**Product**
A lunar rover for field tests on Earth: a small, untethered four-wheeled vehicle with a seven-axis robot arm that carries an earth auger.

**Who needs it and why**
A robotics team rehearses lunar work outdoors. It must drive over loose soil, place the arm exactly, drill, and change the set-up between runs.

**Volume**
- Three a year.

**Size and mass**
- Arm folded: at most 1,800 mm long and 1,200 mm high.
- At most 1,600 mm wide with the wheels in any position.
- At most 130 kg, ready to run.

**Driving**
- At least 0.35 m/s on the flat.
- Climbs 20° in loose soil.
- Turns on the spot, and moves sideways without turning its body.
- All four wheels stay loaded when any one stands on a 60 mm stone.

**Arm and drilling**
- Carries 3.5 kg at the tool flange, throughout its reach.
- The flange reaches at least 650 mm from the shoulder.
- Tool flange to ISO 9409-1-50-4-M6, for the team's other tools.
- Drills a hole at least 40 mm wide and 120 mm deep in the ground ahead of the vehicle.

**Power**
- Two hours at a mean draw of 330 W.
- 25.9 V nominal, to suit the team's chargers.
- The battery is changed in the field without removing the arm or the sides.

**Safety**
- Can be stopped at the machine and by radio.
- After a stop the arm must not drop, and the vehicle must not roll away on the 20° slope.

**Use and environment**
- Dry, abrasive dust and soil thrown up by the wheels.
- The crew reaches the electronics between runs without tools.
- Sensors and antennas on top can be moved between tests.
- A rest on top for hand tools of up to 2 kg.

---

**1. Loads at the brief's limits**

- At 130 kg each wheel carries 130 × 9.81 / 4 = 319 N.
- On 20° of loose soil, with rolling resistance taken as 0.2 of the load, the rover needs 1,275 × (0.34 + 0.19) = 676 N. That is 24 N m at each 280 mm wheel.
- The worst case is a wheel stalled against a rock. The hub drive's 70 N m peak then gives 70 / 0.14 = 500 N at the ground, in whatever direction the wheel points.

**2. Four wheels, each sprung, driven and steered**

- A rigid four-wheel frame would stand on three wheels once one met a stone. Six wheels on rockers would keep contact, but two more steered wheels at about 7 kg each, plus the rockers, would use up the mass margin.
- Skid steering can't move sideways. A tie rod loses its lever as the wheel nears 90°. So each wheel has a motor standing on its own steering axis, with ±95° of travel.
- Track is 1,120 mm and wheelbase 720 mm. On 20° along the slope, a midway mass centre would have to lie 360 / tan 20° = 989 mm up before the rover tipped. That is almost the top of the folded arm.

**3. Suspension**

- Double wishbones of welded steel tube swing ±9.5°. The wheel moves about 346 mm per radian, so its travel is 114 mm.
- The spring gives 23 N/mm and acts on a 113 mm lever. At the wheel that is 23 × (113/346)² = 2.5 N/mm. A 60 mm stone shifts each wheel by 15 mm, or 37 N, so all four stay loaded.
- A toe link holds the upright straight. It pulls only 50 mm from the ball-joint line, while the wheel meets the ground 187 mm outboard. A stall therefore puts 500 × 187/50 = 1.9 kN into it, hence a 16 mm bar and M10 rod ends.

**4. Upright and fork: the stalled wheel steered across**

- The upright is one bent aluminium plate, 100 × 10 mm. Its cable window leaves 64 mm of width. There the stall and the wheel load make 208 N m, and 208,000 / (64 × 10²/6) is about 195 MPa, against a yield of 193. The plate alone would fail, so two gussets bridge the corner. The bridged corner is still to be worked out before release.
- The turning wheel clears the upright by about 6 mm.
- Two 8 mm fork legs hold the wheel from both sides. A square on the motor's axle takes the drive torque into one leg.

**5. Wheels for loose soil**

- A rolled aluminium rim carries 24 grousers, 10 mm high. A disc closes the outer side.
- The geared hub motor's own bearing locates the hub. The two ball bearings slide on the axles, with 0.8 mm of float, so they don't fight it. A lip seal on each side keeps soil out.

**6. Where the arm stands**

- The auger must stand clear of the nose, whose edge is 684 mm ahead of the middle. Drilling 912 mm ahead puts the wrist 836 mm ahead. An arm in the middle reaches only 649 mm to its wrist. So the shoulder stands 333 mm ahead.
- Stretched straight, the flange is 293 + 342.5 + 97 = 732 mm from the shoulder. With the joints' offsets in line it is 298 + 351 + 123 = 772 mm.

**7. Seven joint cartridges in three sizes**

Each cartridge has a frameless motor, a 100:1 strain wave gear, a power-off brake, two encoders and a driver board round a hollow shaft. It is built and tested on the bench, then pushed into the links. The arm's own weights below are estimates.

| Axis | Needed, N m | Rated / peak, N m |
|---|---|---|
| Wheel, 20° slope | 24 | 36 / 70 |
| Steering at rest (0.7 × 319 N × 0.05 m) | 11 | 24 / 40 |
| Arm 2, level at 772 mm (axis 1 needs less) | 27 payload + 44 arm = 71 | 52 / 107 |
| Arm 3 to 5 (worst: axis 3, arm level, elbow square) | 18 payload + 19 arm = 37 | 31 / 70 |
| Arm 6 and 7 | 12 peak from the auger, on axis 7 | 14 / 36 (14 is the gear's greatest average, not its rating) |

A larger shoulder gear would hold full reach all day, but it would need a larger barrel and add mass. As drawn, the arm carries 3.5 kg only for short spells at full reach, and with the elbow square. So before release axis 2 must get a gear and motor rated for 85 N m, a fifth above the 71, to cover the estimated weights and a heavier elbow, and axis 3 the present shoulder cartridge, rated 52 against the 37 needed. Axis 4, with the forearm level, needs about 16 payload + 15 arm = 31, all that it is rated for, so it needs the larger cartridge too unless the weighed arm proves lighter. The model doesn't have these stronger drives yet: their cartridges are wider than the necks they go into, so the links round shoulder and elbow have to be drawn again, and the torques worked out with the added mass. The shoulder's brakes hold 131 N m.

**8. Auger tool**

- A 200 W gear motor turns a 50 mm auger through a keyless chuck. Its 126 mm flight starts 17 mm above the tip, so at 120 mm of full width it still stands 6 mm out and clears its spoil.
- A left-hand screw keeps the chuck on in reverse.
- The tool weighs about 2.7 kg, which uses most of the payload.

**9. Body and access**

- Two pairs of steel rails form a narrow spine between the wishbones. Cross beams carry the tray, arm pedestal, roof posts and shell.
- The shell is of flat 1.5 mm aluminium facets. Curved panels would need tools that three sets a year can't justify.
- A tinted pane on reclosable tape opens the front deck by hand. The battery lifts out through a screwed hatch behind.
- The computer, power board and safety relay lie under the rear deck, which is screwed down. So it has two openings, whose covers of about 590 × 220 mm come off by hand, with eight thumb screws each. None stands in the middle, where its head would meet the elbow as the upper arm leans back. Four more hold the power box's lid.
- The openings weaken the deck. Behind the front one 106 mm of sheet would hang free and give about 9 mm under a hand's 100 N, so a third rib stands there. Now at most 72 mm hangs free beside the openings, and gives about 4 mm. Beside the battery hatch 170 mm hangs free, between ribs 300 mm apart: its give must still be worked out, and a stiffener added if it is too great. The sheet sees about 6 × 0.51 × 100 / 1.5² = 136 MPa, against a yield of 193. A rib carries 100 × 710 / 4 = 18 N m, or 40 MPa.
- A slotted rail on top lets sensors, antennas and the tool rest be moved.

**10. Power, cables and stop**

- A 25.9 V, 30 Ah pack holds 777 Wh: 2.35 h at 330 W.
- The arm's bus runs through the hollow joints and is limited to 15 A. The drill has a 20 A branch, so its cable runs outside, tied to the links with slack for the joints' travel.
- Corner cables follow the upper wishbones, and each wheel's cable loops round its steering spindle.
- The button and the radio receiver each trip a safety relay. It drops two contactors and disables the drivers and brake outputs, so the arm and wheel brakes close even if the motors feed power back.

**Making three a year**

- Laser-cut and bent sheet: shell, uprights, gussets, fork legs, brackets.
- Sawn tube and profile: rails, beams, roof frame, wishbone legs, grousers. The steel is welded, then painted.
- Turned bar: hubs, axles, spindles, joint housings. Concentric seats come from the lathe.
- Sand-cast A356: the six arm links, whose curved hollows a cutter can't reach.
- Powder-printed nylon: drill housing, tool holder and power box.
- Bought: motors, gears, brakes, bearings, dampers, rod ends, battery, computer, sensors, chuck and auger.

**Assembly and service**

1. Weld and paint the chassis and wishbones; press in the bushes.
2. Build each wheel on its hub drive, close the fork round it, and hang it under its upright.
3. Add wishbones, damper and toe link; slide the corner into the chassis and bolt its pivots.
4. Fit the loaded tray, pedestal, shell and roof rail.
5. Build the arm on its base, lower it through the deck, and screw its foot down from above.
6. Slide the pane on from the front; fit the tool and tie its cable.
7. Zero the axes, set the toe and test the stop.

**Check against the brief**

| Target | Verdict |
|---|---|
| Length 1,800 | Met: about 1,610, auger to stop button |
| Width 1,600 | Met: about 1,440, wheels swung and springs compressed |
| Height 1,200 | Met: about 1,080, over the tool cable's loop |
| 130 kg | To be weighed: budget 100 kg, possibly 117 as built |
| 0.35 m/s | Met: 30 rpm gives 0.44 |
| 20° in loose soil | Torque met; grip to be tested |
| Turn on the spot, move sideways | Met: needs 33° and 90° of 95° |
| 60 mm stone | Met for wheel load |
| 3.5 kg throughout the reach | Missed as a lasting load at full stretch: 71 N m against 52 rated at the shoulder. With the elbow square, axis 3 needs 37 against 31. Short spells only. Axis 4, at 31 of 31, has no margin: to be checked on the weighed arm |
| Reach 650 | Met: 732 |
| Tool flange | Met: four M6 on 50 mm, pilot 31.5, pin 6 |
| Hole 40 × 120 | Size met: 50 wide; cutting to be tested |
| 2 h at 330 W, 25.9 V | Met by a new pack: 2.35 h. Below 85% of its capacity it must be replaced |
| Battery change | Met: 308 × 180 mm pack through the 330 × 210 mm rear hatch, with arm and sides in place |
| Electronics without tools | Met in part: the arm controller and brake chopper lie under the pane, the computer, power board and safety relay under covers on thumb screws. The rear motor drivers and radio lie over 100 mm beyond the openings: reaching them must be tried, or they must move |
| Stop; arm holds; no rolling away | Met by brake torque: the slope needs 15 N m a wheel, the brakes give 60; the shoulder needs 71, its brake holds 131; to be tested |
| Dust | Open: seals fitted, but the wheel arches have no liners toward the tray, and the drill's fan has no air filter. Both must be added; then to be tested |
| Movable roof units, 2 kg tool rest | Met: all clamp in the rail's slot; 2 kg makes 20 N × 62 mm = 1.2 N m on the rest's two M6 screws |

Weak spots that stay open:

- The lower ball joints ride only about 50 mm above the ground, so a stone between the wheels can strike them. They need guards, and the team must say whether 50 mm is enough; its answer isn't in yet.
- Steering has no brake. Its hold after a stop on the slope must be worked out, or a brake added.
- The arm can meet the shell, the pane or itself within its joint ranges, so the controller must check each pose.
- The toe links' bolts carry their rod ends in single shear: 1.87 kN × 24 mm = 45 N m, for which their class and preload must be set before release.

design.py (build123d, millimetres) builds the pieces and their assembly, and ends with product, the parts list, where each made piece names the folder of its shop programs. Its other words: bodies: what moves as one, the first standing still; joins: how the copies of a body hold; joints: a tree, each at 0 in the pose drawn; stops: copies that meet at the end of a range; loops: pins that close a linkage; couples: gears, screws, belts and cables; rolls: how it runs on the floor; springs: their two ends; cables: drawn only; order: each copy with the way it comes from, and how far; show: about six seconds of the product at work; along: threaded on before the wire is fixed; digs: goes into the ground; yearly: how many are made in a year; spec: the ratings, loads, sizes and flows of such a product; drives: what moves each axis; tools: tool points with their payload. Part 1 of 5:

FILE: design.py
import math
from collections import defaultdict, namedtuple
from functools import cache

from build123d import *


# ---------------------------------------------------------------- main sizes
TRACK, WHEELBASE = 1120, 720
WHEEL_D, RIM_D, RIM_T, RIM_IN, DISC_AT, DISC_T = 280, 259, 2.5, -52, 50, 3
GROUSERS, GROUSER_FOOT, GROUSER_T = 24, 15, 2
SHOULDER_Y, SHOULDER_Z = -333, 685
BASE_TO_SHOULDER, UPPER_ARM, ELBOW_OUT, FOREARM_OUT, FOREARM, WRIST_OUT, WRIST = 267, 293, 52.5, 77.5, 342.5, 76, 97
SHOULDER_POSE, ELBOW_POSE, WRIST_POSE = -46, 7, 24

X, Y, Z = Vector(1, 0, 0), Vector(0, 1, 0), Vector(0, 0, 1)
PITCH = {3: 0.5, 4: 0.7, 5: 0.8, 6: 1, 8: 1.25, 10: 1.5, 12: 1.75, 14: 1.5, 16: 1.5}
CORE = {3: 2.5, 4: 3.3, 5: 4.2, 6: 5, 8: 6.8, 10: 8.5}
CLEAR = {3: 3.4, 4: 4.5, 5: 5.5, 6: 6.6, 8: 9, 10: 10.3}
POINT = 0.3  # a drill's point, in diameters
BORE_TIGHT, SHAFT_TIGHT, SPIGOT_PLAY = 0.01, 0.005, 0.06  # on the radius: bearing seats N7 and m6, and the spigots in the links' necks
RING_PLAY = 0.01  # on the radius, H7 or g6: only one ring of each bearing is pressed, and the other slides


# ---------------------------------------------------------------- features
def sin(angle):
    return math.sin(math.radians(angle))


def cos(angle):
    return math.cos(math.radians(angle))


def polar(r, angle, z=0):
    return Vector(r * cos(angle), r * sin(angle), z)


def circle_of(d, count, z=0, first=0):
    return [polar(d / 2, first + 360 * k / count, z) for k in range(count)]


def facing(at, z_dir, x_dir=None):
    """The place at a point whose Z points this way."""
    return Plane(origin=at, x_dir=x_dir, z_dir=z_dir).location


def spot(place, *point):
    return (place * Pos(*point)).position


def aim(place, way):
    return spot(place, Vector(way)) - place.position


def broken(corners):
    """A profile whose corners (r, z, chamfer) are cut off."""
    out = []
    for k, (r, z, *size) in enumerate(corners):
        for other in (corners[k - 1], corners[(k + 1) % len(corners)]) if size else ():
            length = math.hypot(other[0] - r, other[1] - z)
            out.append((r + (other[0] - r) * size[0] / length, z + (other[1] - z) * size[0] / length))
        out += [] if size else [(r, z)]
    return out


def half_section(corners):
    """The sketch of a round piece, from corners (r, z) or (r, z, chamfer)."""
    return Face(Wire.make_polygon([(r, 0, z) for r, z in broken(corners)]))


def outline(corners, plane=Plane.XY):
    """A sketch from corners (x, y) or (x, y, radius)."""
    face = Face(Wire.make_polygon([(x, y, 0) for x, y, *_ in corners]))
    for x, y, *radius in corners:
        if radius and radius[0]:
            face = face.fillet_2d(radius[0], [face.vertices().sort_by_distance((x, y, 0))[0]])
    return plane * (face if face.normal_at().Z > 0 else -face)


def both_sides(half):
    """The corners of an outline that is symmetric about x = 0."""
    return [*half, *((-x, *rest) for x, *rest in reversed(half))]


# A hole: d drilled to depth; tapped (size, length), countersunk (diameter), counterbored (diameter, depth) or reamed.
Drilled = namedtuple("Drilled", "at along d depth tap sink seat ream", defaults=(None, 0, None, 0))


def tapped(at, along, size, length, through=False):
    deep = length + (3 * PITCH[size] if through else 2 * PITCH[size])
    return Drilled(Vector(at), Vector(along), CORE[size], deep, tap=(size, length + through * 2 * PITCH[size]))


def plain(at, along, size, depth, **more):
    return Drilled(Vector(at), Vector(along), CLEAR[size], depth, **more)


def reamed(at, along, d, depth):
    return Drilled(Vector(at), Vector(along), round(d - 0.2, 1), depth + 1.5, ream=d)


def drill(holes):
    """Cuts these holes into the part that is being built."""
    tools = []
    for h in holes:
        r = (h.ream or h.d) / 2
        wide, deep = h.seat or h.tap or (2 * r, 0)
        mouth = [(h.sink / 2, -0.5), (h.sink / 2, 0), (r, h.sink / 2 - r)] if h.sink else [(wide / 2, -0.5), (wide / 2, deep), (r, deep)] if deep else [(r, -0.5)]
        side = half_section([(0, -0.5), *mouth, (r, h.depth), (0, h.depth + POINT * h.d)])
        tools.append(facing(h.at, h.along) * Solid.revolve(side, 360, Axis.Z))
    add(tools, mode=Mode.SUBTRACT)


def turned(corners, holes=()):
    with BuildPart() as piece:
        revolve(half_section(corners), Axis.Z)
        if holes:
            drill(holes)
    return piece.part


def plate(sketch, thickness, holes=()):
    with BuildPart() as piece:
        extrude(sketch, thickness, dir=Z)
        if holes:
            drill(holes)
    return piece.part


def angle_section(high, foot, t):
    return outline([(0, 0), (high, 0), (high, t), (t, t), (t, foot), (0, foot)])


def ring(inner, outer, z0, z1):
    return [(inner / 2, z0), (outer / 2, z0), (outer / 2, z1), (inner / 2, z1)]


def female(size, start, end, pitch=None):
    return {"male": False, "d": size, "pitch": pitch or PITCH[size], "from": list(start), "to": list(end)}


def male(size, start, end):
    return {**female(size, start, end), "male": True}


def threads_of(holes):
    return [female(h.tap[0], h.at, h.at + h.along * h.tap[1]) for h in holes if h.tap]


# ---------------------------------------------------------------- bent sheet
# A panel: its corners on the sheet's face, as points or (point, radius); the panel that its first edge is bent from; cut holes (point, d) and windows.
Panel = namedtuple("Panel", "corners parent holes windows", defaults=(None, (), ()))
Sheet = namedtuple("Sheet", "t radius inward panels")
Bend = namedtuple("Bend", "parent child start end out normal angle setback")


def corners_of(points):
    return [(p, 0) if isinstance(p, Vector) else p for p in points]


def set_back(corners, origin, way, distance):
    """What is left of an outline beyond a line."""
    out = []
    for (p, radius), (q, _) in zip(corners, corners[1:] + corners[:1]):
        a, b = (p - origin).dot(way) - distance, (q - origin).dot(way) - distance
        out += [(p, radius)] * (a > -1e-6) + ([(p + (q - p) * (a / (a - b)), 0)] if a * b < -1e-9 else [])
    return out


def panels_and_bends(sheet):
    """The flat faces of a bent piece, their normals into the metal, and the bends between them."""
    rims, normals, bends = [corners_of(p.corners) for p in sheet.panels], [], []
    middles = [sum((p for p, _ in rim), Vector()) / len(rim) for rim in rims]
    for k, panel in enumerate(sheet.panels):
        (a, _), (b, _), (c, _) = corners_of(panel.corners)[:3]
        if panel.parent is None:
            normal = (b - a).cross(c - a).normalized()
            normals.append(normal * math.copysign(1, normal.dot(sheet.inward)))
            continue
        edge, normal = (b - a).normalized(), normals[panel.parent]
        out, away = ((v - edge * v.dot(edge)).normalized() for v in (a - middles[panel.parent], middles[k] - a))
        angle = math.atan2(away.dot(normal), away.dot(out))
        setback = (sheet.radius + sheet.t * (angle > 0)) * math.tan(abs(angle) / 2)
        normals.append(normal * math.cos(angle) - out * math.sin(angle))
        rims[panel.parent], rims[k] = set_back(rims[panel.parent], a, -out, setback), set_back(rims[k], a, away, setback)
        bends.append((panel.parent, k, a, edge, out, away, math.degrees(angle), setback))
    lines = [[[(i, n, (p - a).dot(edge)) for n, (p, _) in enumerate(rims[i]) if abs((p - a).dot(way) - setback) < 1e-4] for i, way in ((parent, -out), (k, away))]
             for parent, k, a, edge, out, away, _, setback in bends]
    used, done = [(i, n) for line in lines for side in line for i, n, _ in side], []
    for (parent, k, a, edge, out, away, angle, setback), line in zip(bends, lines):
        ends = [max(min(u for *_, u in side) for side in line), min(max(u for *_, u in side) for side in line)]
        for i, n, u in line[0] + line[1]:
            for end in ends:
                if abs(u - end) < 3 and used.count((i, n)) == 1:
                    rims[i][n] = (rims[i][n][0] + edge * (end - u), 0)
        done.append(Bend(parent, k, *(a - out * setback + edge * u for u in ends), out, normals[parent], angle, setback))
    faces = []
    for panel, rim, normal in zip(sheet.panels, rims, normals):
        plane = Plane(rim[0][0], z_dir=normal)
        flat = lambda points: outline([(*tuple(plane.to_local_coords(p))[:2], r) for p, r in corners_of(points)], plane).outer_wire()
        holes = [Wire.make_circle(d / 2, Plane(p - normal * (p - plane.origin).dot(normal), z_dir=normal)) for p, d in panel.holes]
        faces.append(Face(flat(rim), holes + [flat(w) for w in panel.windows]))
    return faces, normals, done


def bent(sheet, holes=()):
    faces, normals, bends = panels_and_bends(sheet)
    with BuildPart() as piece:
        for face, normal in zip(faces, normals):
            extrude(face, sheet.t, dir=normal)
        for b in bends:
            thick = b.normal * sheet.t
            centre = b.start + b.normal * (sheet.radius + sheet.t if b.angle > 0 else -sheet.radius)
            revolve(Face(Wire.make_polygon([b.start, b.end, b.end + thick, b.start + thick])), Axis(centre, b.out.cross(b.normal) * b.angle), abs(b.angle))
        if holes:
            drill(holes)
    return piece.part


def lip(a, b, way, width, inset=(0, 0), radius=3):
    """The corners of a flange on the edge a to b."""
    edge = (b - a).normalized()
    way = (way - edge * way.dot(edge)).normalized() * width
    a, b = a + edge * inset[0], b - edge * inset[1]
    return [a, b, (b + way, radius), (a + way, radius)]


def mirrored(v):
    return Vector(-v.X, v.Y, v.Z)


# ---------------------------------------------------------------- standard parts
HEADS = {"ISO4762": {3: (5.5, 3), 4: (7, 4), 5: (8.5, 5), 6: (10, 6), 8: (13, 8)},
         "ISO7380": {3: (5.7, 1.65), 4: (7.6, 2.2), 5: (9.5, 2.75), 6: (10.5, 3.3), 8: (14, 4.4)},
         "ISO10642": {3: (6.7, 1.86), 4: (8.9, 2.48)}}
NUTS = {"ISO10511": {4: (7, 3.2, 5), 5: (8, 4.7, 6.2), 6: (10, 5.2, 7), 10: (16, 8.4, 11.4)}, "ISO4035": {10: (16, 5, 5), 14: (21, 7, 7)}, "ISO4032": {12: (18, 10.8, 10.8)}}
BEARINGS = {6803: (17, 26, 5), 6805: (25, 37, 7), 6005: (25, 47, 12), 6804: (20, 32, 7), 6902: (15, 28, 7)}
TIE_T, TIE_WIDE = 1.2, 3
BOLT_HEADS, WASHERS, CLINCH_HOLE = {5: (8, 3.5), 10: (16, 6.4)}, {3: (3.2, 7, 0.5), 5: (5.3, 10, 1), 6: (6.4, 12, 1.6), 12: (13, 24, 2.5), 14: (15, 28, 2.5)}, 5.4


def make_screw(standard, size, length):
    (d, high), r = HEADS[standard][size], size / 2
    head = {"ISO4762": [(r, 0), (d / 2, 0), (d / 2, high, high / 10), (0, high)],
            "ISO7380": [(r, 0), (d / 2, 0), (d / 2, 0.15 * high), (0.44 * d, 0.45 * high), (0.22 * d, high), (0, high)],
            "ISO10642": [(r, -high), (d / 2, 0), (0, 0)]}[standard]
    with BuildPart() as screw:
        revolve(half_section([(0, -length), (r, -length, 0.1 * size), *head]), Axis.Z)
        with BuildSketch(Plane.XY.offset(head[-1][1])):
            RegularPolygon(size * (0.45 if standard == "ISO4762" else 0.35), 6)
        extrude(amount=-0.55 * high, mode=Mode.SUBTRACT)
    return screw.part


def make_bolt(size, length):
    flats, high = BOLT_HEADS[size]
    with BuildPart() as bolt_:
        revolve(half_section([(0, -length), (size / 2, -length, 0.06 * size), (size / 2, 0), (0, 0)]), Axis.Z)
        with BuildSketch():
            RegularPolygon(flats / 2, 6, major_radius=False)
        extrude(amount=high)
    return bolt_.part


def make_washer(size):
    bore, outside, thick = WASHERS[size]
    return turned(ring(bore, outside, 0, thick))


def make_circlip(groove, outside, thick):
    with BuildPart() as clip:
        revolve(half_section(ring(groove[2], outside, groove[0], groove[0] + thick)), Axis.Z, 335)
    return clip.part


def make_tie(corners):
    """A cable tie, drawn tight round these corners."""
    with BuildPart() as tie:
        with BuildSketch():
            add(Face(outline(corners).outer_wire().offset_2d(TIE_T)))
            add(outline(corners), mode=Mode.SUBTRACT)
        extrude(amount=TIE_WIDE / 2, both=True)
    return tie.part


def make_nut(standard, size):
    flats, body, high = NUTS[standard][size]
    with BuildPart() as nut:
        with BuildSketch():
            RegularPolygon(flats / 2, 6, major_radius=False)
        extrude(amount=body)
        Cylinder(flats / 2 - 0.5, high, align=(Align.CENTER, Align.CENTER, Align.MIN))
        Hole(size / 2)
    return nut.part


def make_clinch_nut():
    return turned([(2, -0.9), (CLINCH_HOLE / 2, -0.9), (CLINCH_HOLE / 2, 0), (3.95, 0), (3.95, 2), (2, 2)])


INSERT_HOLE, INSERT_LONG = 5.6, 8


def make_threaded_insert():
    return turned(ring(4, INSERT_HOLE + 0.04, -INSERT_LONG, 0))


def make_thumb_screw(length):
    return turned([(0, -length), (2, -length, 0.4), (2, 0), (6, 0, 0.5), (6, 8, 0.8), (0, 8)])


def make_bearing_ring(number, outer):
    """The row of balls is drawn as a ridge of the inner ring, in the outer ring's groove"""
    bore, outside, width = BEARINGS[number]
    seat, race = (outside if outer else bore) / 2, bore / 2 + 0.16 * (outside - bore) + 0.05 * outer
    return turned([(seat, 0), (race, 0), (race, 0.3 * width), (race + 0.2 * width, width / 2), (race, 0.7 * width), (race, width), (seat, width)])


RIVET_D, RIVET_HOLE, RIVET_HEAD = 4, 4.1, (7, 2.4)


def make_rivet(grip):
    r, high = RIVET_HEAD[0] / 2, RIVET_HEAD[1]
    dome = [(RIVET_D / 2, 0), (r, 0), (0.8 * r, 0.55 * high), (0.4 * r, 0.9 * high), (0, high)]
    return turned([*dome, *((x, -grip - z) for x, z in reversed(dome))])


def make_dowel(d, length):
    return turned([(0, 0), (d / 2, 0, 0.4), (d / 2, length, 0.4), (0, length)])


def make_lip_seal(bore, outside, width):
    lip_r = bore / 2 - 0.2  # drawn into the shaft, on which it presses
    return turned([(lip_r, 0), (bore / 2 + 1, 0), (bore / 2 + 1.5, width - 1), (outside / 2 - 1, width - 1), (outside / 2 - 1, 0), (outside / 2, 0), (outside / 2, width), (bore / 2 + 0.6, width), (lip_r, 1)])


def boxed(size, holes=(), radius=3):
    """The case of a bought unit, standing on z = 0."""
    with BuildPart() as case:
        with BuildSketch():
            RectangleRounded(size[0], size[1], radius)
        extrude(amount=size[2])
        if holes:
            drill(holes)
    return case.part


# ---------------------------------------------------------------- arm joints
# rated and peak are the gear's limits in N m; that of size 14 is its greatest average torque.
Size = namedtuple("Size", "flange gear spline spline_circle stator rotor rated peak watts grams band_screw gear_screws spline_screws brake")
SIZES = {20: Size(102, 90, 70, 62, 69, 42, 52, 107, 280, (210, 95, 330, 300, 110), 90, 12, 16, "Shoulder brake"),
         17: Size(88, 80, 60, 54, 60, 36, 31, 70, 140, (160, 70, 250, 210, 80), 140, 12, 16, "Brake"),
         14: Size(82, 70, 50, 44, 50, 30, 14, 36, 70, (110, 40, 190, 150, 50), 90, 8, 8, "Brake")}
RATIO, ARM_SPEED = 100, 180
NECK, BAND, BAND_T = 11, 50, 0.8
MOTOR_ROOT = -18  # where the neck of the link that holds the motor begins
OUTPUT_ROOT = MOTOR_ROOT + BAND
GEAR_FLANGE, GEAR_TOP, SPLINE_TOP, HUB_TOP = 14.5, 17, 26, 31.5
FRONT_BEARING, STACK, HOUSING_END, CAP_END, BRAKE_END = -10, (-30, -14), -34, -41, -52
SHAFT_D, SHAFT_BORE, ROTOR_SEAT, SHAFT_ENDS = 17, 14, 20, (-57, 19.5)
SEAT_6803, WIDE_6803, JOURNAL, HUB_GRIP = 13 + RING_PLAY, BEARINGS[6803][2], SHAFT_D / 2 + SHAFT_TIGHT, SHAFT_D / 2 - 0.01
REAR_SHOULDER, WAVE_ROOM, SHAFT_SPACER_D, SHAFT_SPACER_LONG, SHAFT_SEAL = CAP_END + WIDE_6803, 1, 20, 8, (26, 3)
WAVE_SEAT, BRAKE_DISC_AT = FRONT_BEARING + WIDE_6803 + WAVE_ROOM, -47
GENERATOR_AT, GENERATOR_TOP = FRONT_BEARING + WIDE_6803 + SHAFT_SPACER_LONG, 23  # it is pressed home on the spacer
TUBE_D, TUBE_BORE, TUBE_ENDS, TUBE_SEAL = 13, 12, (-65, 30), (19, 3)  # the bore passes an XT30 plug, 11.4 across its corners
BRAKE_D, CODE_FACE, CODE_TRACK, MAGNET_FACE = {"Brake": 49, "Shoulder brake": 56}, -59.4, 15.25, -60.5
BOARD_D, BOARD_BORE, BOARD_CIRCLE, BOARD_AT, BOARD_T = 64, 15, 44, -63, 1.6
PHASE_X, PHASE_Y, PHASE_HOLE = (-8.6, 0, 8.6), -27.2, 1.65  # on the board, as are the plugs
BUS_PLUG, BUS_CAN_PLUG, BRAKE_PLUG, THERMISTOR_PLUG, TOOL_PLUG = Vector(20, 5.5), Vector(26.5, 5.5), Vector(25, -3), Vector(-15.5, -21.5), Vector(-26, -3.5)
BUS_PLUG_SIZE, BUS_PITCH, BUS_PIN = (5.2, 10.2, 18), 5, 2.7  # an XT30 pair, mated
BOARD = Pos(0, 0, BOARD_AT) * Rot(0, 180, 0)
LEAD_NOTCH = 12  # in the cap, from its rim to the winding
CAP_SCREWS, MOTOR_WALL, SINK = 3, 6, 6.8
NECK_SCREWS = (60, 90, 120, 240, 270, 300)  # none lies under the link, which overhangs along X


def neck_bore(s):
    return s.flange - 9


def neck_outside(s):
    return s.flange - 2


def round_neck(d, z):
    """Mouths and directions of a ring of radial screws."""
    return [(polar(d / 2, a, z), -polar(1, a)) for a in NECK_SCREWS]


def gear_circle(s, z):
    return circle_of(s.gear - 6, s.gear_screws, z, s.band_screw + 180 / s.gear_screws)


def spline_circle(s, z):
    return circle_of(s.spline_circle, s.spline_screws, z)


def cap_circle(s, z):
    return circle_of(s.stator + 5, CAP_SCREWS, z, 90)


def board_circle(z):
    return circle_of(BOARD_CIRCLE, CAP_SCREWS, z, 90)


def band_screws(s, out=0):
    return [(polar(s.flange / 2 + out, a, -3.5), -polar(1, a)) for a in (s.band_screw, s.band_screw + 180)]


def motor_housing_profile(s):
    """The front bearing slides in it, and the wave washer preloads it against the rear one."""
    spigot, body, seat = neck_bore(s) / 2 - SPIGOT_PLAY, s.stator / 2 + MOTOR_WALL, s.stator / 2 + 0.02
    seal, floor = SHAFT_SEAL[0] / 2 - 0.05, -SHAFT_SEAL[1]
    return [(10.5, floor), (seal, floor), (seal, 0, 0.3), (s.gear / 2 + 0.02, 0), (s.gear / 2 + 0.02, 1.5, 0.3), (s.flange / 2, 1.5, 0.3), (s.flange / 2, MOTOR_ROOT + NECK), (spigot, MOTOR_ROOT + NECK),
            (spigot, MOTOR_ROOT + 0.5, 0.6), (body, MOTOR_ROOT + 0.5), (body, HOUSING_END, 0.3), (seat, HOUSING_END, 0.4), (seat, STACK[1]), (seat - 1.5, STACK[1]), (seat - 1.5, FRONT_BEARING),
            (SEAT_6803, FRONT_BEARING, 0.3), (SEAT_6803, WAVE_SEAT), (10.5, WAVE_SEAT)]


def motor_housing_holes(s):
    return [*(tapped(p, -Z, 3, 6.5) for p in gear_circle(s, 0)), *(tapped(p, Z, 3, 6.5) for p in cap_circle(s, HOUSING_END)),
            *(tapped(p, way, 3, 5.5) for p, way in round_neck(neck_bore(s), MOTOR_ROOT + NECK / 2)), *(tapped(p, way, 3, 6) for p, way in band_screws(s))]


def make_motor_housing(size):
    return turned(motor_housing_profile(SIZES[size]), motor_housing_holes(SIZES[size]))


def motor_cap_profile(s):
    """The rear bearing is shut between its shoulder and the brake's face, and takes the gear's thrust both ways."""
    pilot, body, shoulder = s.stator / 2, s.stator / 2 + MOTOR_WALL, REAR_SHOULDER + 0.05
    return [(SEAT_6803, CAP_END, 0.3), (body, CAP_END, 0.3), (body, HOUSING_END), (pilot, HOUSING_END), (pilot, HOUSING_END + 2.5, 0.4), (pilot - 1.2, HOUSING_END + 2.5), (pilot - 1.2, HOUSING_END),
            (11.7, HOUSING_END, 0.3), (11.7, shoulder), (SEAT_6803, shoulder)]


def motor_cap_holes(s):
    return [*(plain(p, Z, 3, 8) for p in cap_circle(s, CAP_END)), *(tapped(p, Z, 3, 7, True) for p in board_circle(CAP_END))]


def make_motor_cap(size):
    """The stator's three phase leads and its thermistor's lead lie in the notch."""
    s = SIZES[size]
    with BuildPart() as cap:
        add(turned(motor_cap_profile(s), motor_cap_holes(s)))
        with BuildSketch(Plane.XY.offset(CAP_END)):
            SlotCenterPoint((0, -s.stator), (0, -s.stator / 2), LEAD_NOTCH)
        extrude(amount=STACK[0] - CAP_END, mode=Mode.SUBTRACT)
    return cap.part


def make_wave_washer():
    """Its free height is 1.9; it is drawn with one wave, 0.2 into the housing"""
    with BuildPart() as washer:
        with BuildSketch(Plane.XZ):
            with BuildLine():
                low, high = (ThreePointArc((-13, z), (0, z + WAVE_ROOM - 0.05), (13, z)) for z in (-0.2, 0.05))
                Line(low @ 0, high @ 0)
                Line(low @ 1, high @ 1)
            make_face()
        extrude(amount=13, both=True)
        revolve(half_section(ring(21, 25.6, -1, 2)), Axis.Z, mode=Mode.INTERSECT)
    return washer.part


def output_hub_profile(s):
    spigot, pilot, root = neck_bore(s) / 2 - SPIGOT_PLAY, s.spline / 2 + 0.02, OUTPUT_ROOT - NECK
    return [(TUBE_D / 2 + 0.02, SPLINE_TOP, 0.3), (pilot, SPLINE_TOP), (pilot, root - 2.5, 0.5), (neck_outside(s) / 2, root - 2.5, 0.3), (neck_outside(s) / 2, root), (spigot, root), (spigot, HUB_TOP, 0.6),
            (TUBE_BORE / 2, HUB_TOP, 0.8), (TUBE_BORE / 2, TUBE_ENDS[1]), (TUBE_D / 2 + 0.02, TUBE_ENDS[1])]


def output_hub_holes(s):
    return [*(plain(p, -Z, 3, 6.5) for p in spline_circle(s, HUB_TOP)), *(tapped(p, way, 3, 5.5) for p, way in round_neck(neck_bore(s), OUTPUT_ROOT - NECK / 2))]


def make_output_hub(size):
    return turned(output_hub_profile(SIZES[size]), output_hub_holes(SIZES[size]))


ROTOR_SHAFT = [(SHAFT_BORE / 2, SHAFT_ENDS[0]), (JOURNAL, SHAFT_ENDS[0], 0.5), (JOURNAL, REAR_SHOULDER), (ROTOR_SEAT / 2 - 0.02, REAR_SHOULDER, 0.3), (ROTOR_SEAT / 2 - 0.02, STACK[1]), (11, STACK[1]), (11, FRONT_BEARING - 1),
               (9.9, FRONT_BEARING - 1), (9.9, FRONT_BEARING), (JOURNAL, FRONT_BEARING), (JOURNAL, SHAFT_ENDS[1], 0.5), (SHAFT_BORE / 2, SHAFT_ENDS[1])]


def make_rotor_shaft():
    return turned(ROTOR_SHAFT)


SHAFT_SPACER = [(JOURNAL + 0.02, 0, 0.3), (SHAFT_SPACER_D / 2, 0, 0.4), (SHAFT_SPACER_D / 2, SHAFT_SPACER_LONG, 0.4), (JOURNAL + 0.02, SHAFT_SPACER_LONG, 0.3)]


def make_shaft_spacer():
    return turned(SHAFT_SPACER)


def make_cable_tube():
    return turned(ring(TUBE_BORE, TUBE_D, *TUBE_ENDS))


TUBE_BUSH = [(TUBE_D / 2 + 0.06, MAGNET_FACE - 0.5, 0.5), (BOARD_BORE / 2 + 1, MAGNET_FACE - 0.5), (BOARD_BORE / 2 + 1, BOARD_AT), (BOARD_BORE / 2 + 0.04, BOARD_AT), (BOARD_BORE / 2 + 0.04, TUBE_ENDS[0] - 3, 0.3),
             (TUBE_BORE / 2, TUBE_ENDS[0] - 3, 0.8), (TUBE_BORE / 2, TUBE_ENDS[0] - 0.8), (TUBE_D / 2 + 0.06, TUBE_ENDS[0] - 0.8)]


def make_tube_bush():
    """It centres the tube's free end, and so the magnet, on the board, and keeps the leads off the tube's edge."""
    return turned(TUBE_BUSH)


BAND_ARC, BAND_GAP = 179, 2  # the links' shoulders stay as cast, and may stand 1.5 proud
BAND_EDGES = (MOTOR_ROOT + BAND_GAP, OUTPUT_ROOT - BAND_GAP)


def make_joint_band(size):
    s = SIZES[size]
    with BuildPart() as band:
        revolve(half_section(ring(s.flange, s.flange + 2 * BAND_T, *BAND_EDGES)).rotate(Axis.Z, 90 - BAND_ARC / 2), Axis.Z, BAND_ARC)
        drill([plain(*band_screws(s, BAND_T)[0], 3, 2)])
    return band.part


def make_stator(size):
    s = SIZES[size]
    bore, out, (z0, z1) = s.rotor / 2 + 0.5, s.stator / 2, STACK
    return turned([(bore, z0), (bore + 1, z0), (bore + 1, z0 - 3.5, 1), (out - 2, z0 - 3.5, 1), (out - 2, z0), (out, z0), (out, z1), (out - 2, z1), (out - 2, z1 + 3.5, 1), (bore + 1, z1 + 3.5, 1), (bore + 1, z1), (bore, z1)])


def make_rotor(size):
    return turned(ring(ROTOR_SEAT, SIZES[size].rotor, *STACK))


def make_flexspline(size):
    """The gear's fixed part: the flexspline with its brim, and the outer ring of the crossed roller bearing."""
    s = SIZES[size]
    race, cup = s.spline / 2 + 0.05, s.spline / 2 - 8
    return turned([(cup - 0.6, 0), (s.gear / 2, 0, 0.3), (s.gear / 2, GEAR_FLANGE), (s.gear / 2 - 6, GEAR_FLANGE), (s.gear / 2 - 6, GEAR_TOP), (race, GEAR_TOP), (race, 13), (race + 3, 10), (race, 7), (race, 3), (cup, 3), (cup, 24), (cup - 0.6, 24)],
                  [plain(p, -Z, 3, GEAR_FLANGE + 1) for p in gear_circle(s, GEAR_FLANGE)])


def spline_holes(s):
    return [tapped(p, -Z, 3, 7.5) for p in spline_circle(s, SPLINE_TOP)]


def make_circular_spline(size):
    """The gear's output: the circular spline, and the inner ring of the crossed roller bearing."""
    s = SIZES[size]
    race, cup = s.spline / 2, s.spline / 2 - 7.9
    return turned([(cup, 4), (race, 4), (race, 7), (race + 3, 10), (race, 13), (race, SPLINE_TOP, 0.3), (cup, SPLINE_TOP)], spline_holes(s))


def make_wave_generator(size):
    cam, seat, floor = SIZES[size].spline / 2 - 8.7, TUBE_SEAL[0] / 2 - 0.05, GENERATOR_TOP - TUBE_SEAL[1]
    return turned([(HUB_GRIP, GENERATOR_AT, 0.3), (11.5, GENERATOR_AT), (11.5, 16), (cam, 16), (cam, GENERATOR_TOP), (seat, GENERATOR_TOP, 0.3), (seat, floor), (HUB_GRIP, floor)])


def make_brake(name):
    r = BRAKE_D[name] / 2
    return turned([(10.5, CAP_END), (10.5, BRAKE_DISC_AT), (18.5, BRAKE_DISC_AT), (18.5, BRAKE_END + 1.5), (12, BRAKE_END + 1.5), (12, BRAKE_END), (r, BRAKE_END), (r, CAP_END)],
                  [plain(p, Z, 3, 12) for p in board_circle(BRAKE_END)])


def make_brake_disc():
    """Its hub is pressed home on the rear bearing. The disc floats on the hub's splines, and is drawn in one with it"""
    return turned([(HUB_GRIP, CAP_END, 0.3), (10, CAP_END, 0.3), (10, BRAKE_DISC_AT - 0.2), (18, BRAKE_DISC_AT - 0.2), (18, BRAKE_END + 1.7), (11.5, BRAKE_END + 1.7), (11.5, BRAKE_END), (HUB_GRIP, BRAKE_END)])


def make_motor_encoder_ring():
    """An optical code wheel, which seats on the brake's hub. The output's ring is the only magnet near the board."""
    inner, outer = CODE_TRACK - 2.25, CODE_TRACK + 2.25
    return turned([(JOURNAL + 0.02, BRAKE_END, 0.3), (11, BRAKE_END), (11, SHAFT_ENDS[0] + 1.5), (outer, SHAFT_ENDS[0] + 1.5), (outer, CODE_FACE), (inner, CODE_FACE), (inner, SHAFT_ENDS[0]), (JOURNAL + 0.02, SHAFT_ENDS[0])])


def make_output_encoder_ring():
    return turned(ring(TUBE_D + 0.04, 24, MAGNET_FACE, SHAFT_ENDS[0] - 0.5))


POST, BRAKE_STUD = BRAKE_END - BOARD_AT, 17
BRAKE_POST_THREADS = [male(3, (0, 0, 0), (0, 0, -BRAKE_STUD)), female(3, (0, 0, POST), (0, 0, POST - 6))]


def make_board_post(stud=0):
    """With a stud, or tapped through."""
    with BuildPart() as post:
        with BuildSketch():
            RegularPolygon(2.5, 6, major_radius=False)
        extrude(amount=POST)
        if stud:
            Cylinder(1.5, stud, align=(Align.CENTER, Align.CENTER, Align.MAX))
        drill([tapped((0, 0, POST), -Z, 3, 6 if stud else POST)])
    return post.part


def make_driver_board():
    with BuildPart() as board:
        with BuildSketch():
            Circle(BOARD_D / 2)
            Circle(BOARD_BORE / 2, mode=Mode.SUBTRACT)
            with Locations(*board_circle(0)):
                Circle(1.6, mode=Mode.SUBTRACT)
            with Locations(*((x, PHASE_Y) for x in PHASE_X)):
                Circle(PHASE_HOLE / 2, mode=Mode.SUBTRACT)
            with Locations((0, BUS_PLUG.Y)), GridLocations(2 * BUS_PLUG.X, BUS_PITCH, 2, 2):
                Circle(BUS_PIN / 2, mode=Mode.SUBTRACT)
        extrude(amount=BOARD_T)
    return board.part


# ---------------------------------------------------------------- arm links
# Each link has X to the rover's left and Z along its roll axis.
WALL, STOCK = 3.6, 1.5
BASE_NECK, SHOULDER_NECK, UPPER_NECK, ELBOW_NECK, FORE_NECK, WRIST_NECK, HAND_NECK = 117, 38, 173, -25, 97, -26, 25
FOOT_D, FOOT_CIRCLE, FOOT_T, FOOT_SCREWS = 126, 110, 10, 6
ELBOW_R, WRIST_R, ELBOW_OPEN, HAND_LONG = 45, 42, 225, 88

# Where each cartridge sits: its size, and its place in the link that holds the motor and in the link that it turns.
Seat = namedtuple("Seat", "size motor_link motor_place output_link output_place")


def seat(size, way, motor_link, motor_root, motor_x, output_link, output_root, output_x):
    return Seat(size, motor_link, facing(Vector(motor_root) - way * MOTOR_ROOT, way, motor_x), output_link, facing(Vector(output_root) - way * OUTPUT_ROOT, way, output_x))


FORE_BARREL = Vector(0, FOREARM_OUT, 52)  # where the forearm's cross barrel lies, from the elbow's axis
ELBOW_ROOT = UPPER_NECK + BAND - UPPER_ARM
SEATS = {1: seat(20, Z, 0, (0, 0, BASE_NECK), X, 1, (0, 0, BASE_NECK + BAND - BASE_TO_SHOULDER), X),
         2: seat(20, X, 1, (SHOULDER_NECK, 0, 0), Z, 2, (SHOULDER_NECK + BAND, 0, 0), Z),
         3: seat(17, Z, 2, (0, 0, UPPER_NECK), X, 3, (0, ELBOW_OUT, ELBOW_ROOT), X),
         4: seat(17, -X, 3, (ELBOW_NECK, 0, 0), Vector(0, cos(125), sin(125)), 4, (ELBOW_NECK - BAND, 0, 0), FORE_BARREL),
         5: seat(17, Z, 4, (0, FOREARM_OUT, FORE_NECK), Y, 5, (0, 0, FORE_NECK + BAND - FOREARM), Y),
         6: seat(14, -X, 6, (WRIST_NECK, 0, 0), -Y, 5, (WRIST_NECK - BAND, 0, 0), Z),
         7: seat(14, Z, 6, (0, WRIST_OUT, HAND_NECK), Y, 7, (0, 0, HAND_NECK + BAND - WRIST), X)}


def necks(link):
    """The size of each neck of a link, and its place: at its root, with Z pointing out."""
    return [*((SIZES[j.size], j.motor_place * Pos(0, 0, MOTOR_ROOT)) for j in SEATS.values() if j.motor_link == link),
            *((SIZES[j.size], j.output_place * Pos(0, 0, OUTPUT_ROOT) * Rot(180, 0, 0)) for j in SEATS.values() if j.output_link == link)]


def neck_holes(link):
    return [plain(spot(place, p), aim(place, way), 3, 4.5, sink=SINK) for s, place in necks(link) for p, way in round_neck(neck_outside(s), NECK / 2)]


def handles(points):
    """The control points of a smooth curve through these points that doesn't overshoot them, four to each span."""
    steps = [b - a for a, b in zip(points, points[1:])]
    ways = [steps[0], *((p.normalized() + q.normalized()) * (p.length * q.length / (p.length + q.length)) if p.length * q.length > 1e-9 else Vector() for p, q in zip(steps, steps[1:])), steps[-1]]
    return [(a, a + p / 3, b - q / 3, b) for a, b, p, q in zip(points, points[1:], ways, ways[1:])]


def flow(rows, wall, ends=(0, 0)):
    """A smooth body through elliptic sections. A row: a point on each of two rails, the half width, and the way across. With a wall: the room inside."""
    sections = []
    for k, (a, b, width, across) in enumerate(rows):
        way, end = (b - a).normalized(), k in (0, len(rows) - 1)
        thick = wall and (ends[k > 0] or wall if end else wall)
        slant = [1 if end else 1 / max((rows[k + 1][i] - rows[k - 1][i]).normalized().cross(way).length, 0.6) for i in (0, 1)]
        sections.append((a + way * thick * slant[0], b - way * thick * slant[1], (across - way * across.dot(way)).normalized() * (width - thick)))
    spans = list(zip(*(handles(rail) for rail in zip(*sections))))
    half = lambda a, b, side, hand: [a, a + side * 2 * hand, b + side * 2 * hand, b]
    weights = [1, 1 / 3, 1 / 3, 1]
    skin = [Face.make_bezier_surface([half(*section, hand) for section in zip(*span)], [weights] * 4) for span in spans for hand in (1, -1)]
    caps = [Face(Wire([Edge.make_bezier(*half(*section, hand), weights=weights) for hand in (1, -1)])) for section in (sections[0], sections[-1])]
    return Solid(Shell(skin + caps)).fix()


def level(rows):
    """Rows (x and z on one rail, x and z on the other, half width) of a link that is symmetric about y = 0."""
    return [(Vector(xa, 0, za), Vector(xb, 0, zb), width, Y) for xa, za, xb, zb, width in rows]


def end_wall(radius, size):
    return radius - neck_bore(SIZES[size]) / 2 + STOCK


SHOULDER_ROWS = level([(52, -100, -52, -100, 52), (48, -87, -52, -80, 51), (40, -72, -52, -55, 50), (34.5, -61, -52, -25, 50), (33, -56, -51, 5, 50), (33.5, -54, -42, 31, 51), (34.5, -53, -23, 47, 52), (35.5, -52.4, 1, 51.5, 52),
                       (36.7, -52.1, 20, 52, 52), (38, -52, 38, 52, 52)])
UPPER_ROWS = level([(88, 52, 88, -52, 52), (89, 52.3, 107, -49, 52), (90, 53, 127, -29, 52), (90.6, 54, 137, 12, 51), (90.8, 55.3, 139, 58, 51), (90.5, 56.8, 138, 105, 51), (88, 58.3, 126, 140, 51), (77, 59.8, 99, 155.5, 51),
                    (46, 61.5, 74, 158, 51), (5, 64.5, 59, 159.5, 50), (-32, 80, 51, 161.5, 50), (-49, 114, 47.5, 164, 50), (-49, 148, 45.5, 168, 47), (-45, UPPER_NECK, 45, UPPER_NECK, 45)])
WRIST_ROWS = level([(45, -195.5, -45, -195.5, 45), (47, -175, -46, -191, 45), (45, -150, -48, -187.5, 45), (29, -133, -53, -184, 45), (-6, -127, -63, -178, 44), (-40, -123, -78, -164, 43), (-62, -105, -94, -138, 42),
                    (-73, -77, -105, -96, 42), (-77, -55, -110, -45, 42), (-78.2, -45.5, -109, -2, 42), (-77.8, -43, -102, 28, 42), (-77, -42.2, -90, 40, 42), (-76, -42, -76, 42, 42)])
ELBOW_ROWS = [(Vector(x, ya, za), Vector(x, yb, zb), width, X) for x, ya, za, yb, zb, width in
              [(0, 7.5, ELBOW_ROOT, 97.5, ELBOW_ROOT, 45), (2, 7, -60, 97.5, -58, 45.5), (9, 5, -51, 96.5, -43, 47), (24, 0, -43, 90, -22, 47), (37, -6, -36, 67, 0, 44), (42, -13, -28, 42, 21, 40), (42, -19, -20, 20, 28, 33)]]


def forearm_rows():
    """A U-turn from the elbow to the cross barrel, then a quarter turn into the forearm's axis."""
    centre, up, rows = FORE_BARREL, FORE_BARREL.normalized(), []
    for xa, va, xb, vb in [(-75, 45, -75, -45), (-76.3, 45.2, -93, -43), (-77.5, 45.7, -111, -26), (-78.2, 46.3, -120, 10), (-78.4, 47, -122, 48), (-78, 47.7, -121, 88), (-76.5, 48.3, -112, 122), (-72, 48.6, -92, 136)]:
        rows.append((X * xa + up * va, X * xb + up * vb, ELBOW_R, X.cross(up)))
    for xa, xb, turn in [(-60, -73, 44), (-46, -61, 61), (-29, -54, 78)]:
        way = Vector(0, cos(turn), sin(turn))
        rows.append((centre + X * xa - way * 44.5, centre + X * xb + way * 42, ELBOW_R, X.cross(way)))
    for xa, za, xb, zb in [(-8, 8, -50, 93), (22, 14, -47.5, 93.5), (41, 37, -46, 94.3), (45, 68, -45.3, 95.4), (45, FORE_NECK, -45, FORE_NECK)]:
        rows.append((Vector(xa, FOREARM_OUT, za), Vector(xb, FOREARM_OUT, zb), ELBOW_R, -Y))
    return rows


def barrel(place, radius, length, corner, wall, size):
    """A barrel that runs back from a neck's root and ends round. With a wall: the room inside."""
    r, mouth = radius - wall, radius - end_wall(radius, size)
    rim = [(0, 0), (mouth, 0), (r, -8)] if wall else [(0, 0), (r, 0)]
    return place * Solid.revolve(outline([*rim, (r, wall - length, corner - wall), (0, wall - length)], Plane.XZ), 360, Axis.Z)


def hand_bridge(wall):
    rows = [(0, 19, 0, 40, 38), (25, 18, -8, 41, 35), (52, 11, -13, 39, 33), (WRIST_OUT, 0, -14, 38, 31)]
    return flow([(Vector(x, y, z - high), Vector(x, y, z + high), wide, X) for y, x, z, wide, high in rows], wall)


@cache
def link_bodies(link, wall=0.0):
    """The bodies that make up a link between the roots of its necks. With a wall: its rooms."""
    places = [place for _, place in necks(link)]
    if link == 3:
        (_, y, z), r = spot(Rot(180 - ELBOW_OPEN, 0, 0), FORE_BARREL), ELBOW_R + 1 + wall  # a scoop gives the forearm room
        scoop = Solid.extrude(outline([(y - r, z - r + 1, r - 1), (y + 40, z - r - 1), (y + 40, z + 70), (y - r, z + 70)], Plane.YZ.offset(-100)), X * 200)
        return [barrel(places[0], ELBOW_R, 114, 36, wall, 17), flow(ELBOW_ROWS, 1.33 * wall, (end_wall(ELBOW_R, 17), 0)) - scoop]
    if link == 6:
        return [barrel(places[0], WRIST_R, HAND_LONG, 24, wall, 14), barrel(places[1], WRIST_R, HAND_LONG, 32, wall, 14), hand_bridge(wall)]
    rows, sizes = {1: (SHOULDER_ROWS, (20, 20)), 2: (UPPER_ROWS, (20, 17)), 4: (forearm_rows(), (17, 17)), 5: (WRIST_ROWS, (17, 14))}[link]
    return [flow(rows, wall, [end_wall(row[2], size) for row, size in zip((rows[0], rows[-1]), sizes)])]


def neck_profile(s):
    return [(neck_bore(s) / 2, 0), (s.flange / 2 + 0.95, 0), (neck_outside(s) / 2, 0.4), (neck_outside(s) / 2, NECK), (neck_bore(s) / 2, NECK)]


HAND_END, HAND_OPENING = X * (WRIST_NECK + HAND_LONG), 25  # the lead between the hand's two boards is laid down through the opening


def link_holes(link):
    return neck_holes(link) + [reamed(HAND_END, -X, HAND_OPENING, WALL + 2)] * (link == 6)


def make_link(link):
    with BuildPart() as casting:
        add(link_bodies(link))
        add(link_bodies(link, WALL), mode=Mode.SUBTRACT)
        for s, place in necks(link):
            revolve(place * half_section(neck_profile(s)), Axis(place.position, aim(place, Z)))
        drill(link_holes(link))
    return casting.part


HAND_CAP = [(0, 1.5), (0, 0), (HAND_OPENING / 2 - 1.5, 0), (HAND_OPENING / 2 - 1.5, -4), (HAND_OPENING / 2 + 0.045, -4, 0.5), (HAND_OPENING / 2 + 0.045, 0), (17, 0), (17, 1.5, 0.6)]
TOOL_CABLE, TIE_EYE = 8, 12


def make_hand_cap():
    return turned(HAND_CAP)


# A tie has two loops: one is tight round a link of these half sizes, the other holds the tool cable, on +X. Only the upper arm's lets it slide.
Tie = namedtuple("Tie", "link place along across eye")
TIES = {"Upper arm cable tie": Tie(2, Pos(114.9, 0, 56.6) * Rot(0, -3, 0), 24.5, 51.5, TIE_EYE),
        "Elbow cable tie": Tie(3, Pos(0, ELBOW_OUT, ELBOW_ROOT + 2) * Rot(0, 0, 190), 45.6, 45.6, TOOL_CABLE),
        "Forearm cable tie": Tie(4, facing(FORE_BARREL.normalized() * 46.8 - X * 99.5, FORE_BARREL, -X), 22.7, 45.3, TOOL_CABLE),
        "Wrist cable tie": Tie(5, Pos(-88, 0, -90) * Rot(0, -18, 180), 18.2, 42.2, TOOL_CABLE)}
CLIP_T, CLIP_WIDE, CLIP_EYE = 1, 9, Vector(10, 0, TOOL_CABLE / 2 + 1)


def eye_of(t):
    return X * (t.along + TIE_T + t.eye / 2)


def make_cable_clip():
    """A screw of the last joint's band closes it on the tool cable. Its two tabs and its lining are drawn as one"""
    with BuildPart() as clip:
        with BuildSketch(Plane.XZ):
            add(outline([(-4, 0), (CLIP_EYE.X, 0), (CLIP_EYE.X, 2 * CLIP_T), (-4, 2 * CLIP_T)]))
            with Locations((CLIP_EYE.X, CLIP_EYE.Z)):
                Circle(TOOL_CABLE / 2 + CLIP_T)
                Circle(TOOL_CABLE / 2, mode=Mode.SUBTRACT)
        extrude(amount=CLIP_WIDE / 2, both=True)
        drill([plain(Vector(), Z, 3, 3 * CLIP_T)])
    return clip.part


def make_cable_tie(t):
    with BuildPart() as tie:
        with BuildSketch():
            for more, mode in ((TIE_T, Mode.ADD), (0, Mode.SUBTRACT)):
                Ellipse(t.along + more, t.across + more, mode=mode)
                with Locations(eye_of(t)):
                    Circle(t.eye / 2 + more, mode=mode)
        extrude(amount=TIE_WIDE / 2, both=True)
    return tie.part


ARM_BASE = [(46, 0, 0.5), (FOOT_D / 2, 0, 0.5), (FOOT_D / 2, FOOT_T, 1), (50, FOOT_T), (50, BASE_NECK + NECK), (46.5, BASE_NECK + NECK, 0.4), (46.5, BASE_NECK), (46, BASE_NECK), (46, 68), (45, 66), (45, 60), (46, 58)]
ARM_BASE_HOLES = [*(plain(p, Z, 5, FOOT_T + 0.2) for p in circle_of(FOOT_CIRCLE, FOOT_SCREWS)), *neck_holes(0)]


def make_arm_base():
    return turned(ARM_BASE, ARM_BASE_HOLES)


# Tool flange to ISO 9409-1-50-4-M6
FLANGE_FACE, FLANGE_PILOT, FLANGE_CIRCLE, FLANGE_ROOT, TOOL_SOCKET_Z = 63, 31.5, 50, HAND_NECK + BAND - WRIST, -12.5
TOOL_FLANGE = [(FLANGE_PILOT / 2, 0, 0.5), (FLANGE_FACE / 2, 0, 0.5), (FLANGE_FACE / 2, -4), (WRIST_R, -4, 1.5), (WRIST_R, FLANGE_ROOT), (neck_outside(SIZES[14]) / 2, FLANGE_ROOT), (neck_outside(SIZES[14]) / 2, FLANGE_ROOT - NECK),
               (neck_bore(SIZES[14]) / 2, FLANGE_ROOT - NECK, 0.4), (neck_bore(SIZES[14]) / 2, FLANGE_ROOT + 3), (FLANGE_PILOT / 2, FLANGE_ROOT + 3)]
TOOL_FLANGE_HOLES = [*(tapped(p, -Z, 6, 10) for p in circle_of(FLANGE_CIRCLE, 4, 0, 45)), reamed((0, FLANGE_CIRCLE / 2, 0), -Z, 6, 7), *neck_holes(7), Drilled(Vector(WRIST_R, 0, TOOL_SOCKET_Z), -X, 6.8, 28, tap=(8, 10))]


def make_tool_flange():
    return turned(TOOL_FLANGE, TOOL_FLANGE_HOLES)


LINKS = {0: Pos(0, SHOULDER_Y, SHOULDER_Z - BASE_TO_SHOULDER), 1: Pos(0, SHOULDER_Y, SHOULDER_Z)}
LINKS[2] = LINKS[1] * Rot(SHOULDER_POSE, 0, 0)
LINKS[3] = LINKS[2] * Pos(0, -ELBOW_OUT, UPPER_ARM)
LINKS[4] = LINKS[3] * Rot(180 - ELBOW_POSE, 0, 0)
LINKS[5] = LINKS[4] * Pos(0, FOREARM_OUT, FOREARM)
LINKS[6] = LINKS[5] * Rot(WRIST_POSE, 0, 0)
LINKS[7] = LINKS[6] * Pos(0, WRIST_OUT, WRIST)


# ---------------------------------------------------------------- shell
SKIN, SKIN_R, LIP, SCREW_IN = 1.5, 2, 26, 16
SILL_Z, BELT_X, BELT_Z, FLANK_LEAN = 288, 372, 505, 0.19
BROW_Y, PEAK_X, PEAK_Y, PEAK_Z, TAIL_Y, TAIL_Z, TAIL_FOOT_Y = -604, 345, -145, 722, 745, 563, 700
NOSE_X, NOSE_Y, NOSE_Z, NOSE_FOOT_Y, CHEEK_Z, BEAK_Y = 211, -681, 441, -646, 467, -684
ARCH_FOOT, ARCH_TOP, ARCH_Z, FLARE_OUT, FLARE_DROP = 161, 100, 393, 38, 23
WINDOW_X, WINDOW_Z, LENS_X, LENS_Z, LENS_D = 92, 366, 37, 329, 58
PANE_T, TAPE_T, TAPE_WIDE, PANE = 3, 1.7, 12, [(342, -590, 30), (312, -175, 8)]
ARM_OPENING = [(148, PANE[1][1], 8), (148, -391, 30), (-62, -391, 30), (-108, -350, 40), (-108, PANE[1][1], 8)]
POST_X, POST_Y, PROFILE = 270, 130, 30


def on_flank(y, z, inside=0):
    return Vector(BELT_X + FLANK_LEAN * (z - BELT_Z), y, z) - FLANK_OUT * inside


FLANK_OUT = Vector(1, 0, -FLANK_LEAN).normalized()
BROW, PEAK, TAIL = on_flank(BROW_Y, BELT_Z), Vector(PEAK_X, PEAK_Y, PEAK_Z), on_flank(TAIL_Y, TAIL_Z)
DECK_UP, REAR_UP = X.cross(PEAK - BROW).normalized(), X.cross(TAIL - PEAK).normalized()
NOSE_TOP, NOSE_FOOT, CHEEK_TOP = Vector(NOSE_X, NOSE_Y, NOSE_Z), Vector(NOSE_X, NOSE_FOOT_Y, SILL_Z), on_flank(BROW_Y + 4, CHEEK_Z, SKIN)
CHEEK_OUT = (NOSE_FOOT - NOSE_TOP).cross(CHEEK_TOP - NOSE_TOP).normalized()
CHEEK_FOOT = (lambda p: p - Y * ((p - NOSE_TOP).dot(CHEEK_OUT) / CHEEK_OUT.Y))(on_flank(0, SILL_Z, SKIN))
TAIL_TOP, TAIL_FOOT = on_flank(TAIL_Y - 2, TAIL_Z - 3, SKIN), on_flank(TAIL_FOOT_Y, SILL_Z, SKIN)
TAIL_OUT = (TAIL_TOP - TAIL_FOOT).cross(X).normalized()


def on_deck(x, y, up=0, origin=BROW, normal=DECK_UP):
    return Vector(x, y, origin.Z - (y - origin.Y) * normal.Y / normal.Z) + normal * up


def row(a, b, way, inset, shares):
    """Screws along the edge a to b."""
    edge = (b - a).normalized()
    return [a + (b - a) * share + (way - edge * way.dot(edge)).normalized() * inset for share in shares]

DECK_SCREWS, REAR_SCREWS = row(BROW, PEAK, -X, 19, (0.16, 0.4, 0.66, 0.89)), row(PEAK, TAIL, -X, 19, (0.08, 0.36, 0.68, 0.92))
NOSE_SCREWS, TAIL_SCREWS = row(CHEEK_TOP, CHEEK_FOOT, Y, SCREW_IN, (0.12, 0.5, 0.87)), row(TAIL_TOP, TAIL_FOOT, -Y, SCREW_IN, (0.12, 0.37, 0.66))
SILL_SCREWS = [Vector(310, y, SILL_Z) for y in (-POST_Y, POST_Y)]


def arch(middle, more=0, inside=0):
    return [on_flank(middle + y, z, inside) for y, z in ((-ARCH_FOOT - more, SILL_Z), (-ARCH_TOP - more / 2, ARCH_Z + more), (ARCH_TOP + more / 2, ARCH_Z + more), (ARCH_FOOT + more, SILL_Z))]


def flare_screws(middle):
    a, b, c, d = arch(middle, 0, SKIN)
    return row(a, b, -Y, SCREW_IN, (0.2, 0.8)) + row(d, c, Y, SCREW_IN, (0.2, 0.8))


def flank_sheet():
    axles = (-WHEELBASE / 2, WHEELBASE / 2)
    front, rear = (arch(y, 4) for y in axles)
    screws = NOSE_SCREWS + TAIL_SCREWS + [p for y in axles for p in flare_screws(y)]
    return Sheet(SKIN, SKIN_R, -X, [
        Panel([BROW, on_flank(CHEEK_FOOT.Y - 2, SILL_Z), *front, *rear, on_flank(TAIL_FOOT_Y + 2, SILL_Z), TAIL], holes=[(p, CLEAR[4]) for p in screws]),
        Panel([BROW, TAIL, PEAK], 0),
        Panel(lip(front[3], rear[0], -X, 34, (12, 12)), 0, [(p, CLEAR[6]) for p in SILL_SCREWS]),
        Panel(lip(BROW, PEAK, -X, LIP + 4, (45, 12)), 1, [(p, CLINCH_HOLE) for p in DECK_SCREWS]),
        Panel(lip(PEAK, TAIL, -X, LIP + 4, (20, 55)), 1, [(p, CLINCH_HOLE) for p in REAR_SCREWS])])


def make_left_flank():
    return bent(flank_sheet())


def make_right_flank():
    with BuildPart() as flank:
        add(make_left_flank())
        mirror(about=Plane.YZ, mode=Mode.REPLACE)
    return flank.part


def flare_sheet():
    a, b, c, d = arch(0, 0, SKIN)
    up = (b - a).cross(FLANK_OUT).normalized()
    top = Y.cross(FLANK_OUT).normalized()
    ridge = FLANK_OUT * FLARE_OUT + (up + top) * (FLARE_DROP / (1 + up.dot(top))) * math.copysign(1, -top.Z)
    turn = lambda v: Vector(v.X, -v.Y, v.Z)
    toe = a + ridge - (b - a).normalized() * (ridge.dot((b - a).normalized()) + 2)
    screws = [(p, CLINCH_HOLE) for p in flare_screws(0)]
    return Sheet(SKIN, SKIN_R, -Z, [
        Panel([b, c, c + turn(ridge), b + ridge]),
        Panel([b, b + ridge, toe, a], 0), Panel([c, c + turn(ridge), turn(toe), d], 0),
        Panel(lip(a, b, -Y, LIP, (14, 10)), 1, screws[:2]), Panel(lip(d, c, Y, LIP, (14, 10)), 2, screws[2:])])


def make_flare():
    return bent(flare_sheet())


SHELF, DEPTH_CAMERA_X, RANGER_X, SHELF_SCREW_Y = 45, -65, 92, NOSE_Y + 17


def shelf_screws(x):
    return [Vector(x + side * 22.5, SHELF_SCREW_Y, NOSE_Z) for side in (-1, 1)]


def on_nose(x, z):
    return NOSE_FOOT + (NOSE_TOP - NOSE_FOOT) * ((z - SILL_Z) / (NOSE_Z - SILL_Z)) + X * (x - NOSE_X)


def nose_sheet():
    window = [on_nose(WINDOW_X, SILL_Z), (on_nose(WINDOW_X, WINDOW_Z - 8), 8), (on_nose(WINDOW_X - 30, WINDOW_Z), 8)]
    window += [(mirrored(p), r) for p, r in reversed(corners_of(window))]
    panels = [Panel([mirrored(NOSE_TOP), NOSE_TOP, NOSE_FOOT, *window, mirrored(NOSE_FOOT)]),
              Panel(lip(mirrored(NOSE_TOP), NOSE_TOP, Y, SHELF, (14, 14)), 0, [(p, CLEAR[3]) for x in (DEPTH_CAMERA_X, RANGER_X) for p in shelf_screws(x)])]
    for side in (lambda v: v, mirrored):
        cheek = len(panels)
        panels += [Panel([side(p) for p in (NOSE_TOP, NOSE_FOOT, CHEEK_FOOT, CHEEK_TOP)], 0),
                   Panel(lip(side(NOSE_TOP), side(CHEEK_TOP), side(-CHEEK_OUT), 22, (8, 22)), cheek),
                   Panel(lip(side(CHEEK_TOP), side(CHEEK_FOOT), Y, LIP, (10, 10)), cheek, [(side(p), CLINCH_HOLE) for p in NOSE_SCREWS])]
    return Sheet(SKIN, SKIN_R, Y, panels)


def make_nose():
    return bent(nose_sheet())


CHEEK_EDGE = (CHEEK_TOP - NOSE_TOP).normalized()
LIGHT_WIDE, LIGHT_HIGH, LIGHT_IN, LIGHT_SPAN, LIGHT_BEND, LIGHT_TURN = 6, 12, 15, (45, 150), 200, 27
LIGHT = facing(NOSE_TOP, CHEEK_OUT.cross(CHEEK_EDGE), CHEEK_EDGE) * Pos(0, LIGHT_IN, LIGHT_HIGH / 2)


def make_light_strip():
    """It is stuck on a cheek's top flange, and curves in toward the sensors."""
    with BuildPart() as strip:
        with BuildSketch(Plane.YZ.offset(LIGHT_SPAN[0])) as section:
            RectangleRounded(LIGHT_WIDE, LIGHT_HIGH, 1)
        extrude(amount=LIGHT_SPAN[1] - LIGHT_SPAN[0])
        revolve(section.sketch, Axis((LIGHT_SPAN[0], LIGHT_BEND, 0), -Z), LIGHT_TURN)
    return strip.part


def sensor_frame_sheet():
    at = lambda corners: [(Vector(x, NOSE_Y + 0.5, NOSE_Z + z), r) for x, z, r in corners]
    left, right, top = -14, RANGER_X + 62, 26
    face = at([(left, 0, 0), (right, 0, 0), (right, top, 2), (26, top, 1), (26, top - 8, 1), (8, top - 8, 1), (8, top, 1), (left, top, 2)])
    window = at([(RANGER_X + x, z, 1) for x, z in both_sides([(59, 7), (59, top - 3)])])
    return Sheet(SKIN, SKIN_R, Y, [Panel(face, windows=[window]), Panel(lip(face[0][0], face[1][0], Y, LIP), 0, [(p, CLEAR[3]) for p in shelf_screws(RANGER_X)])])


def make_sensor_frame():
    return bent(sensor_frame_sheet())


def on_tail(x, z):
    return TAIL_FOOT + (TAIL_TOP - TAIL_FOOT) * ((z - SILL_Z) / (TAIL_TOP.Z - SILL_Z)) + X * (x - on_flank(0, z, SKIN).X)


STOP_AT, RESET_AT, ISOLATOR_AT, CHARGE_AT, PANEL_HOLE = on_tail(0, 490), on_tail(-80, 490), on_tail(-200, 430), on_tail(200, 430), 22.3
SWITCHES = {"Emergency stop button": STOP_AT, "Reset button": RESET_AT, "Battery isolator switch": ISOLATOR_AT, "Charging socket": CHARGE_AT}


def tail_sheet():
    return Sheet(SKIN, SKIN_R, -Y, [
        Panel([mirrored(TAIL_TOP), TAIL_TOP, TAIL_FOOT, mirrored(TAIL_FOOT)], holes=[(p, PANEL_HOLE) for p in SWITCHES.values()]),
        Panel(lip(mirrored(TAIL_FOOT), TAIL_FOOT, -Y, LIP, (14, 14)), 0),
        *(Panel(lip(side(TAIL_TOP), side(TAIL_FOOT), -Y, LIP, (14, 14)), 0, [(side(p), CLINCH_HOLE) for p in TAIL_SCREWS]) for side in (lambda v: v, mirrored))])


def make_tail():
    return bent(tail_sheet())


RIDGE_DEEP, RIDGE_SCREWS = 42, [Vector(x, PEAK_Y, PEAK_Z - 30) for x in range(-260, 261, 130)]


def ridge_flange(corner, hole):
    """Both decks are folded down at the ridge and screwed together, as a beam from flank to flank."""
    return Panel(lip(mirrored(corner), corner, -Z, RIDGE_DEEP, (2.5, 2.5)), 0, [(p, hole) for p in RIDGE_SCREWS])
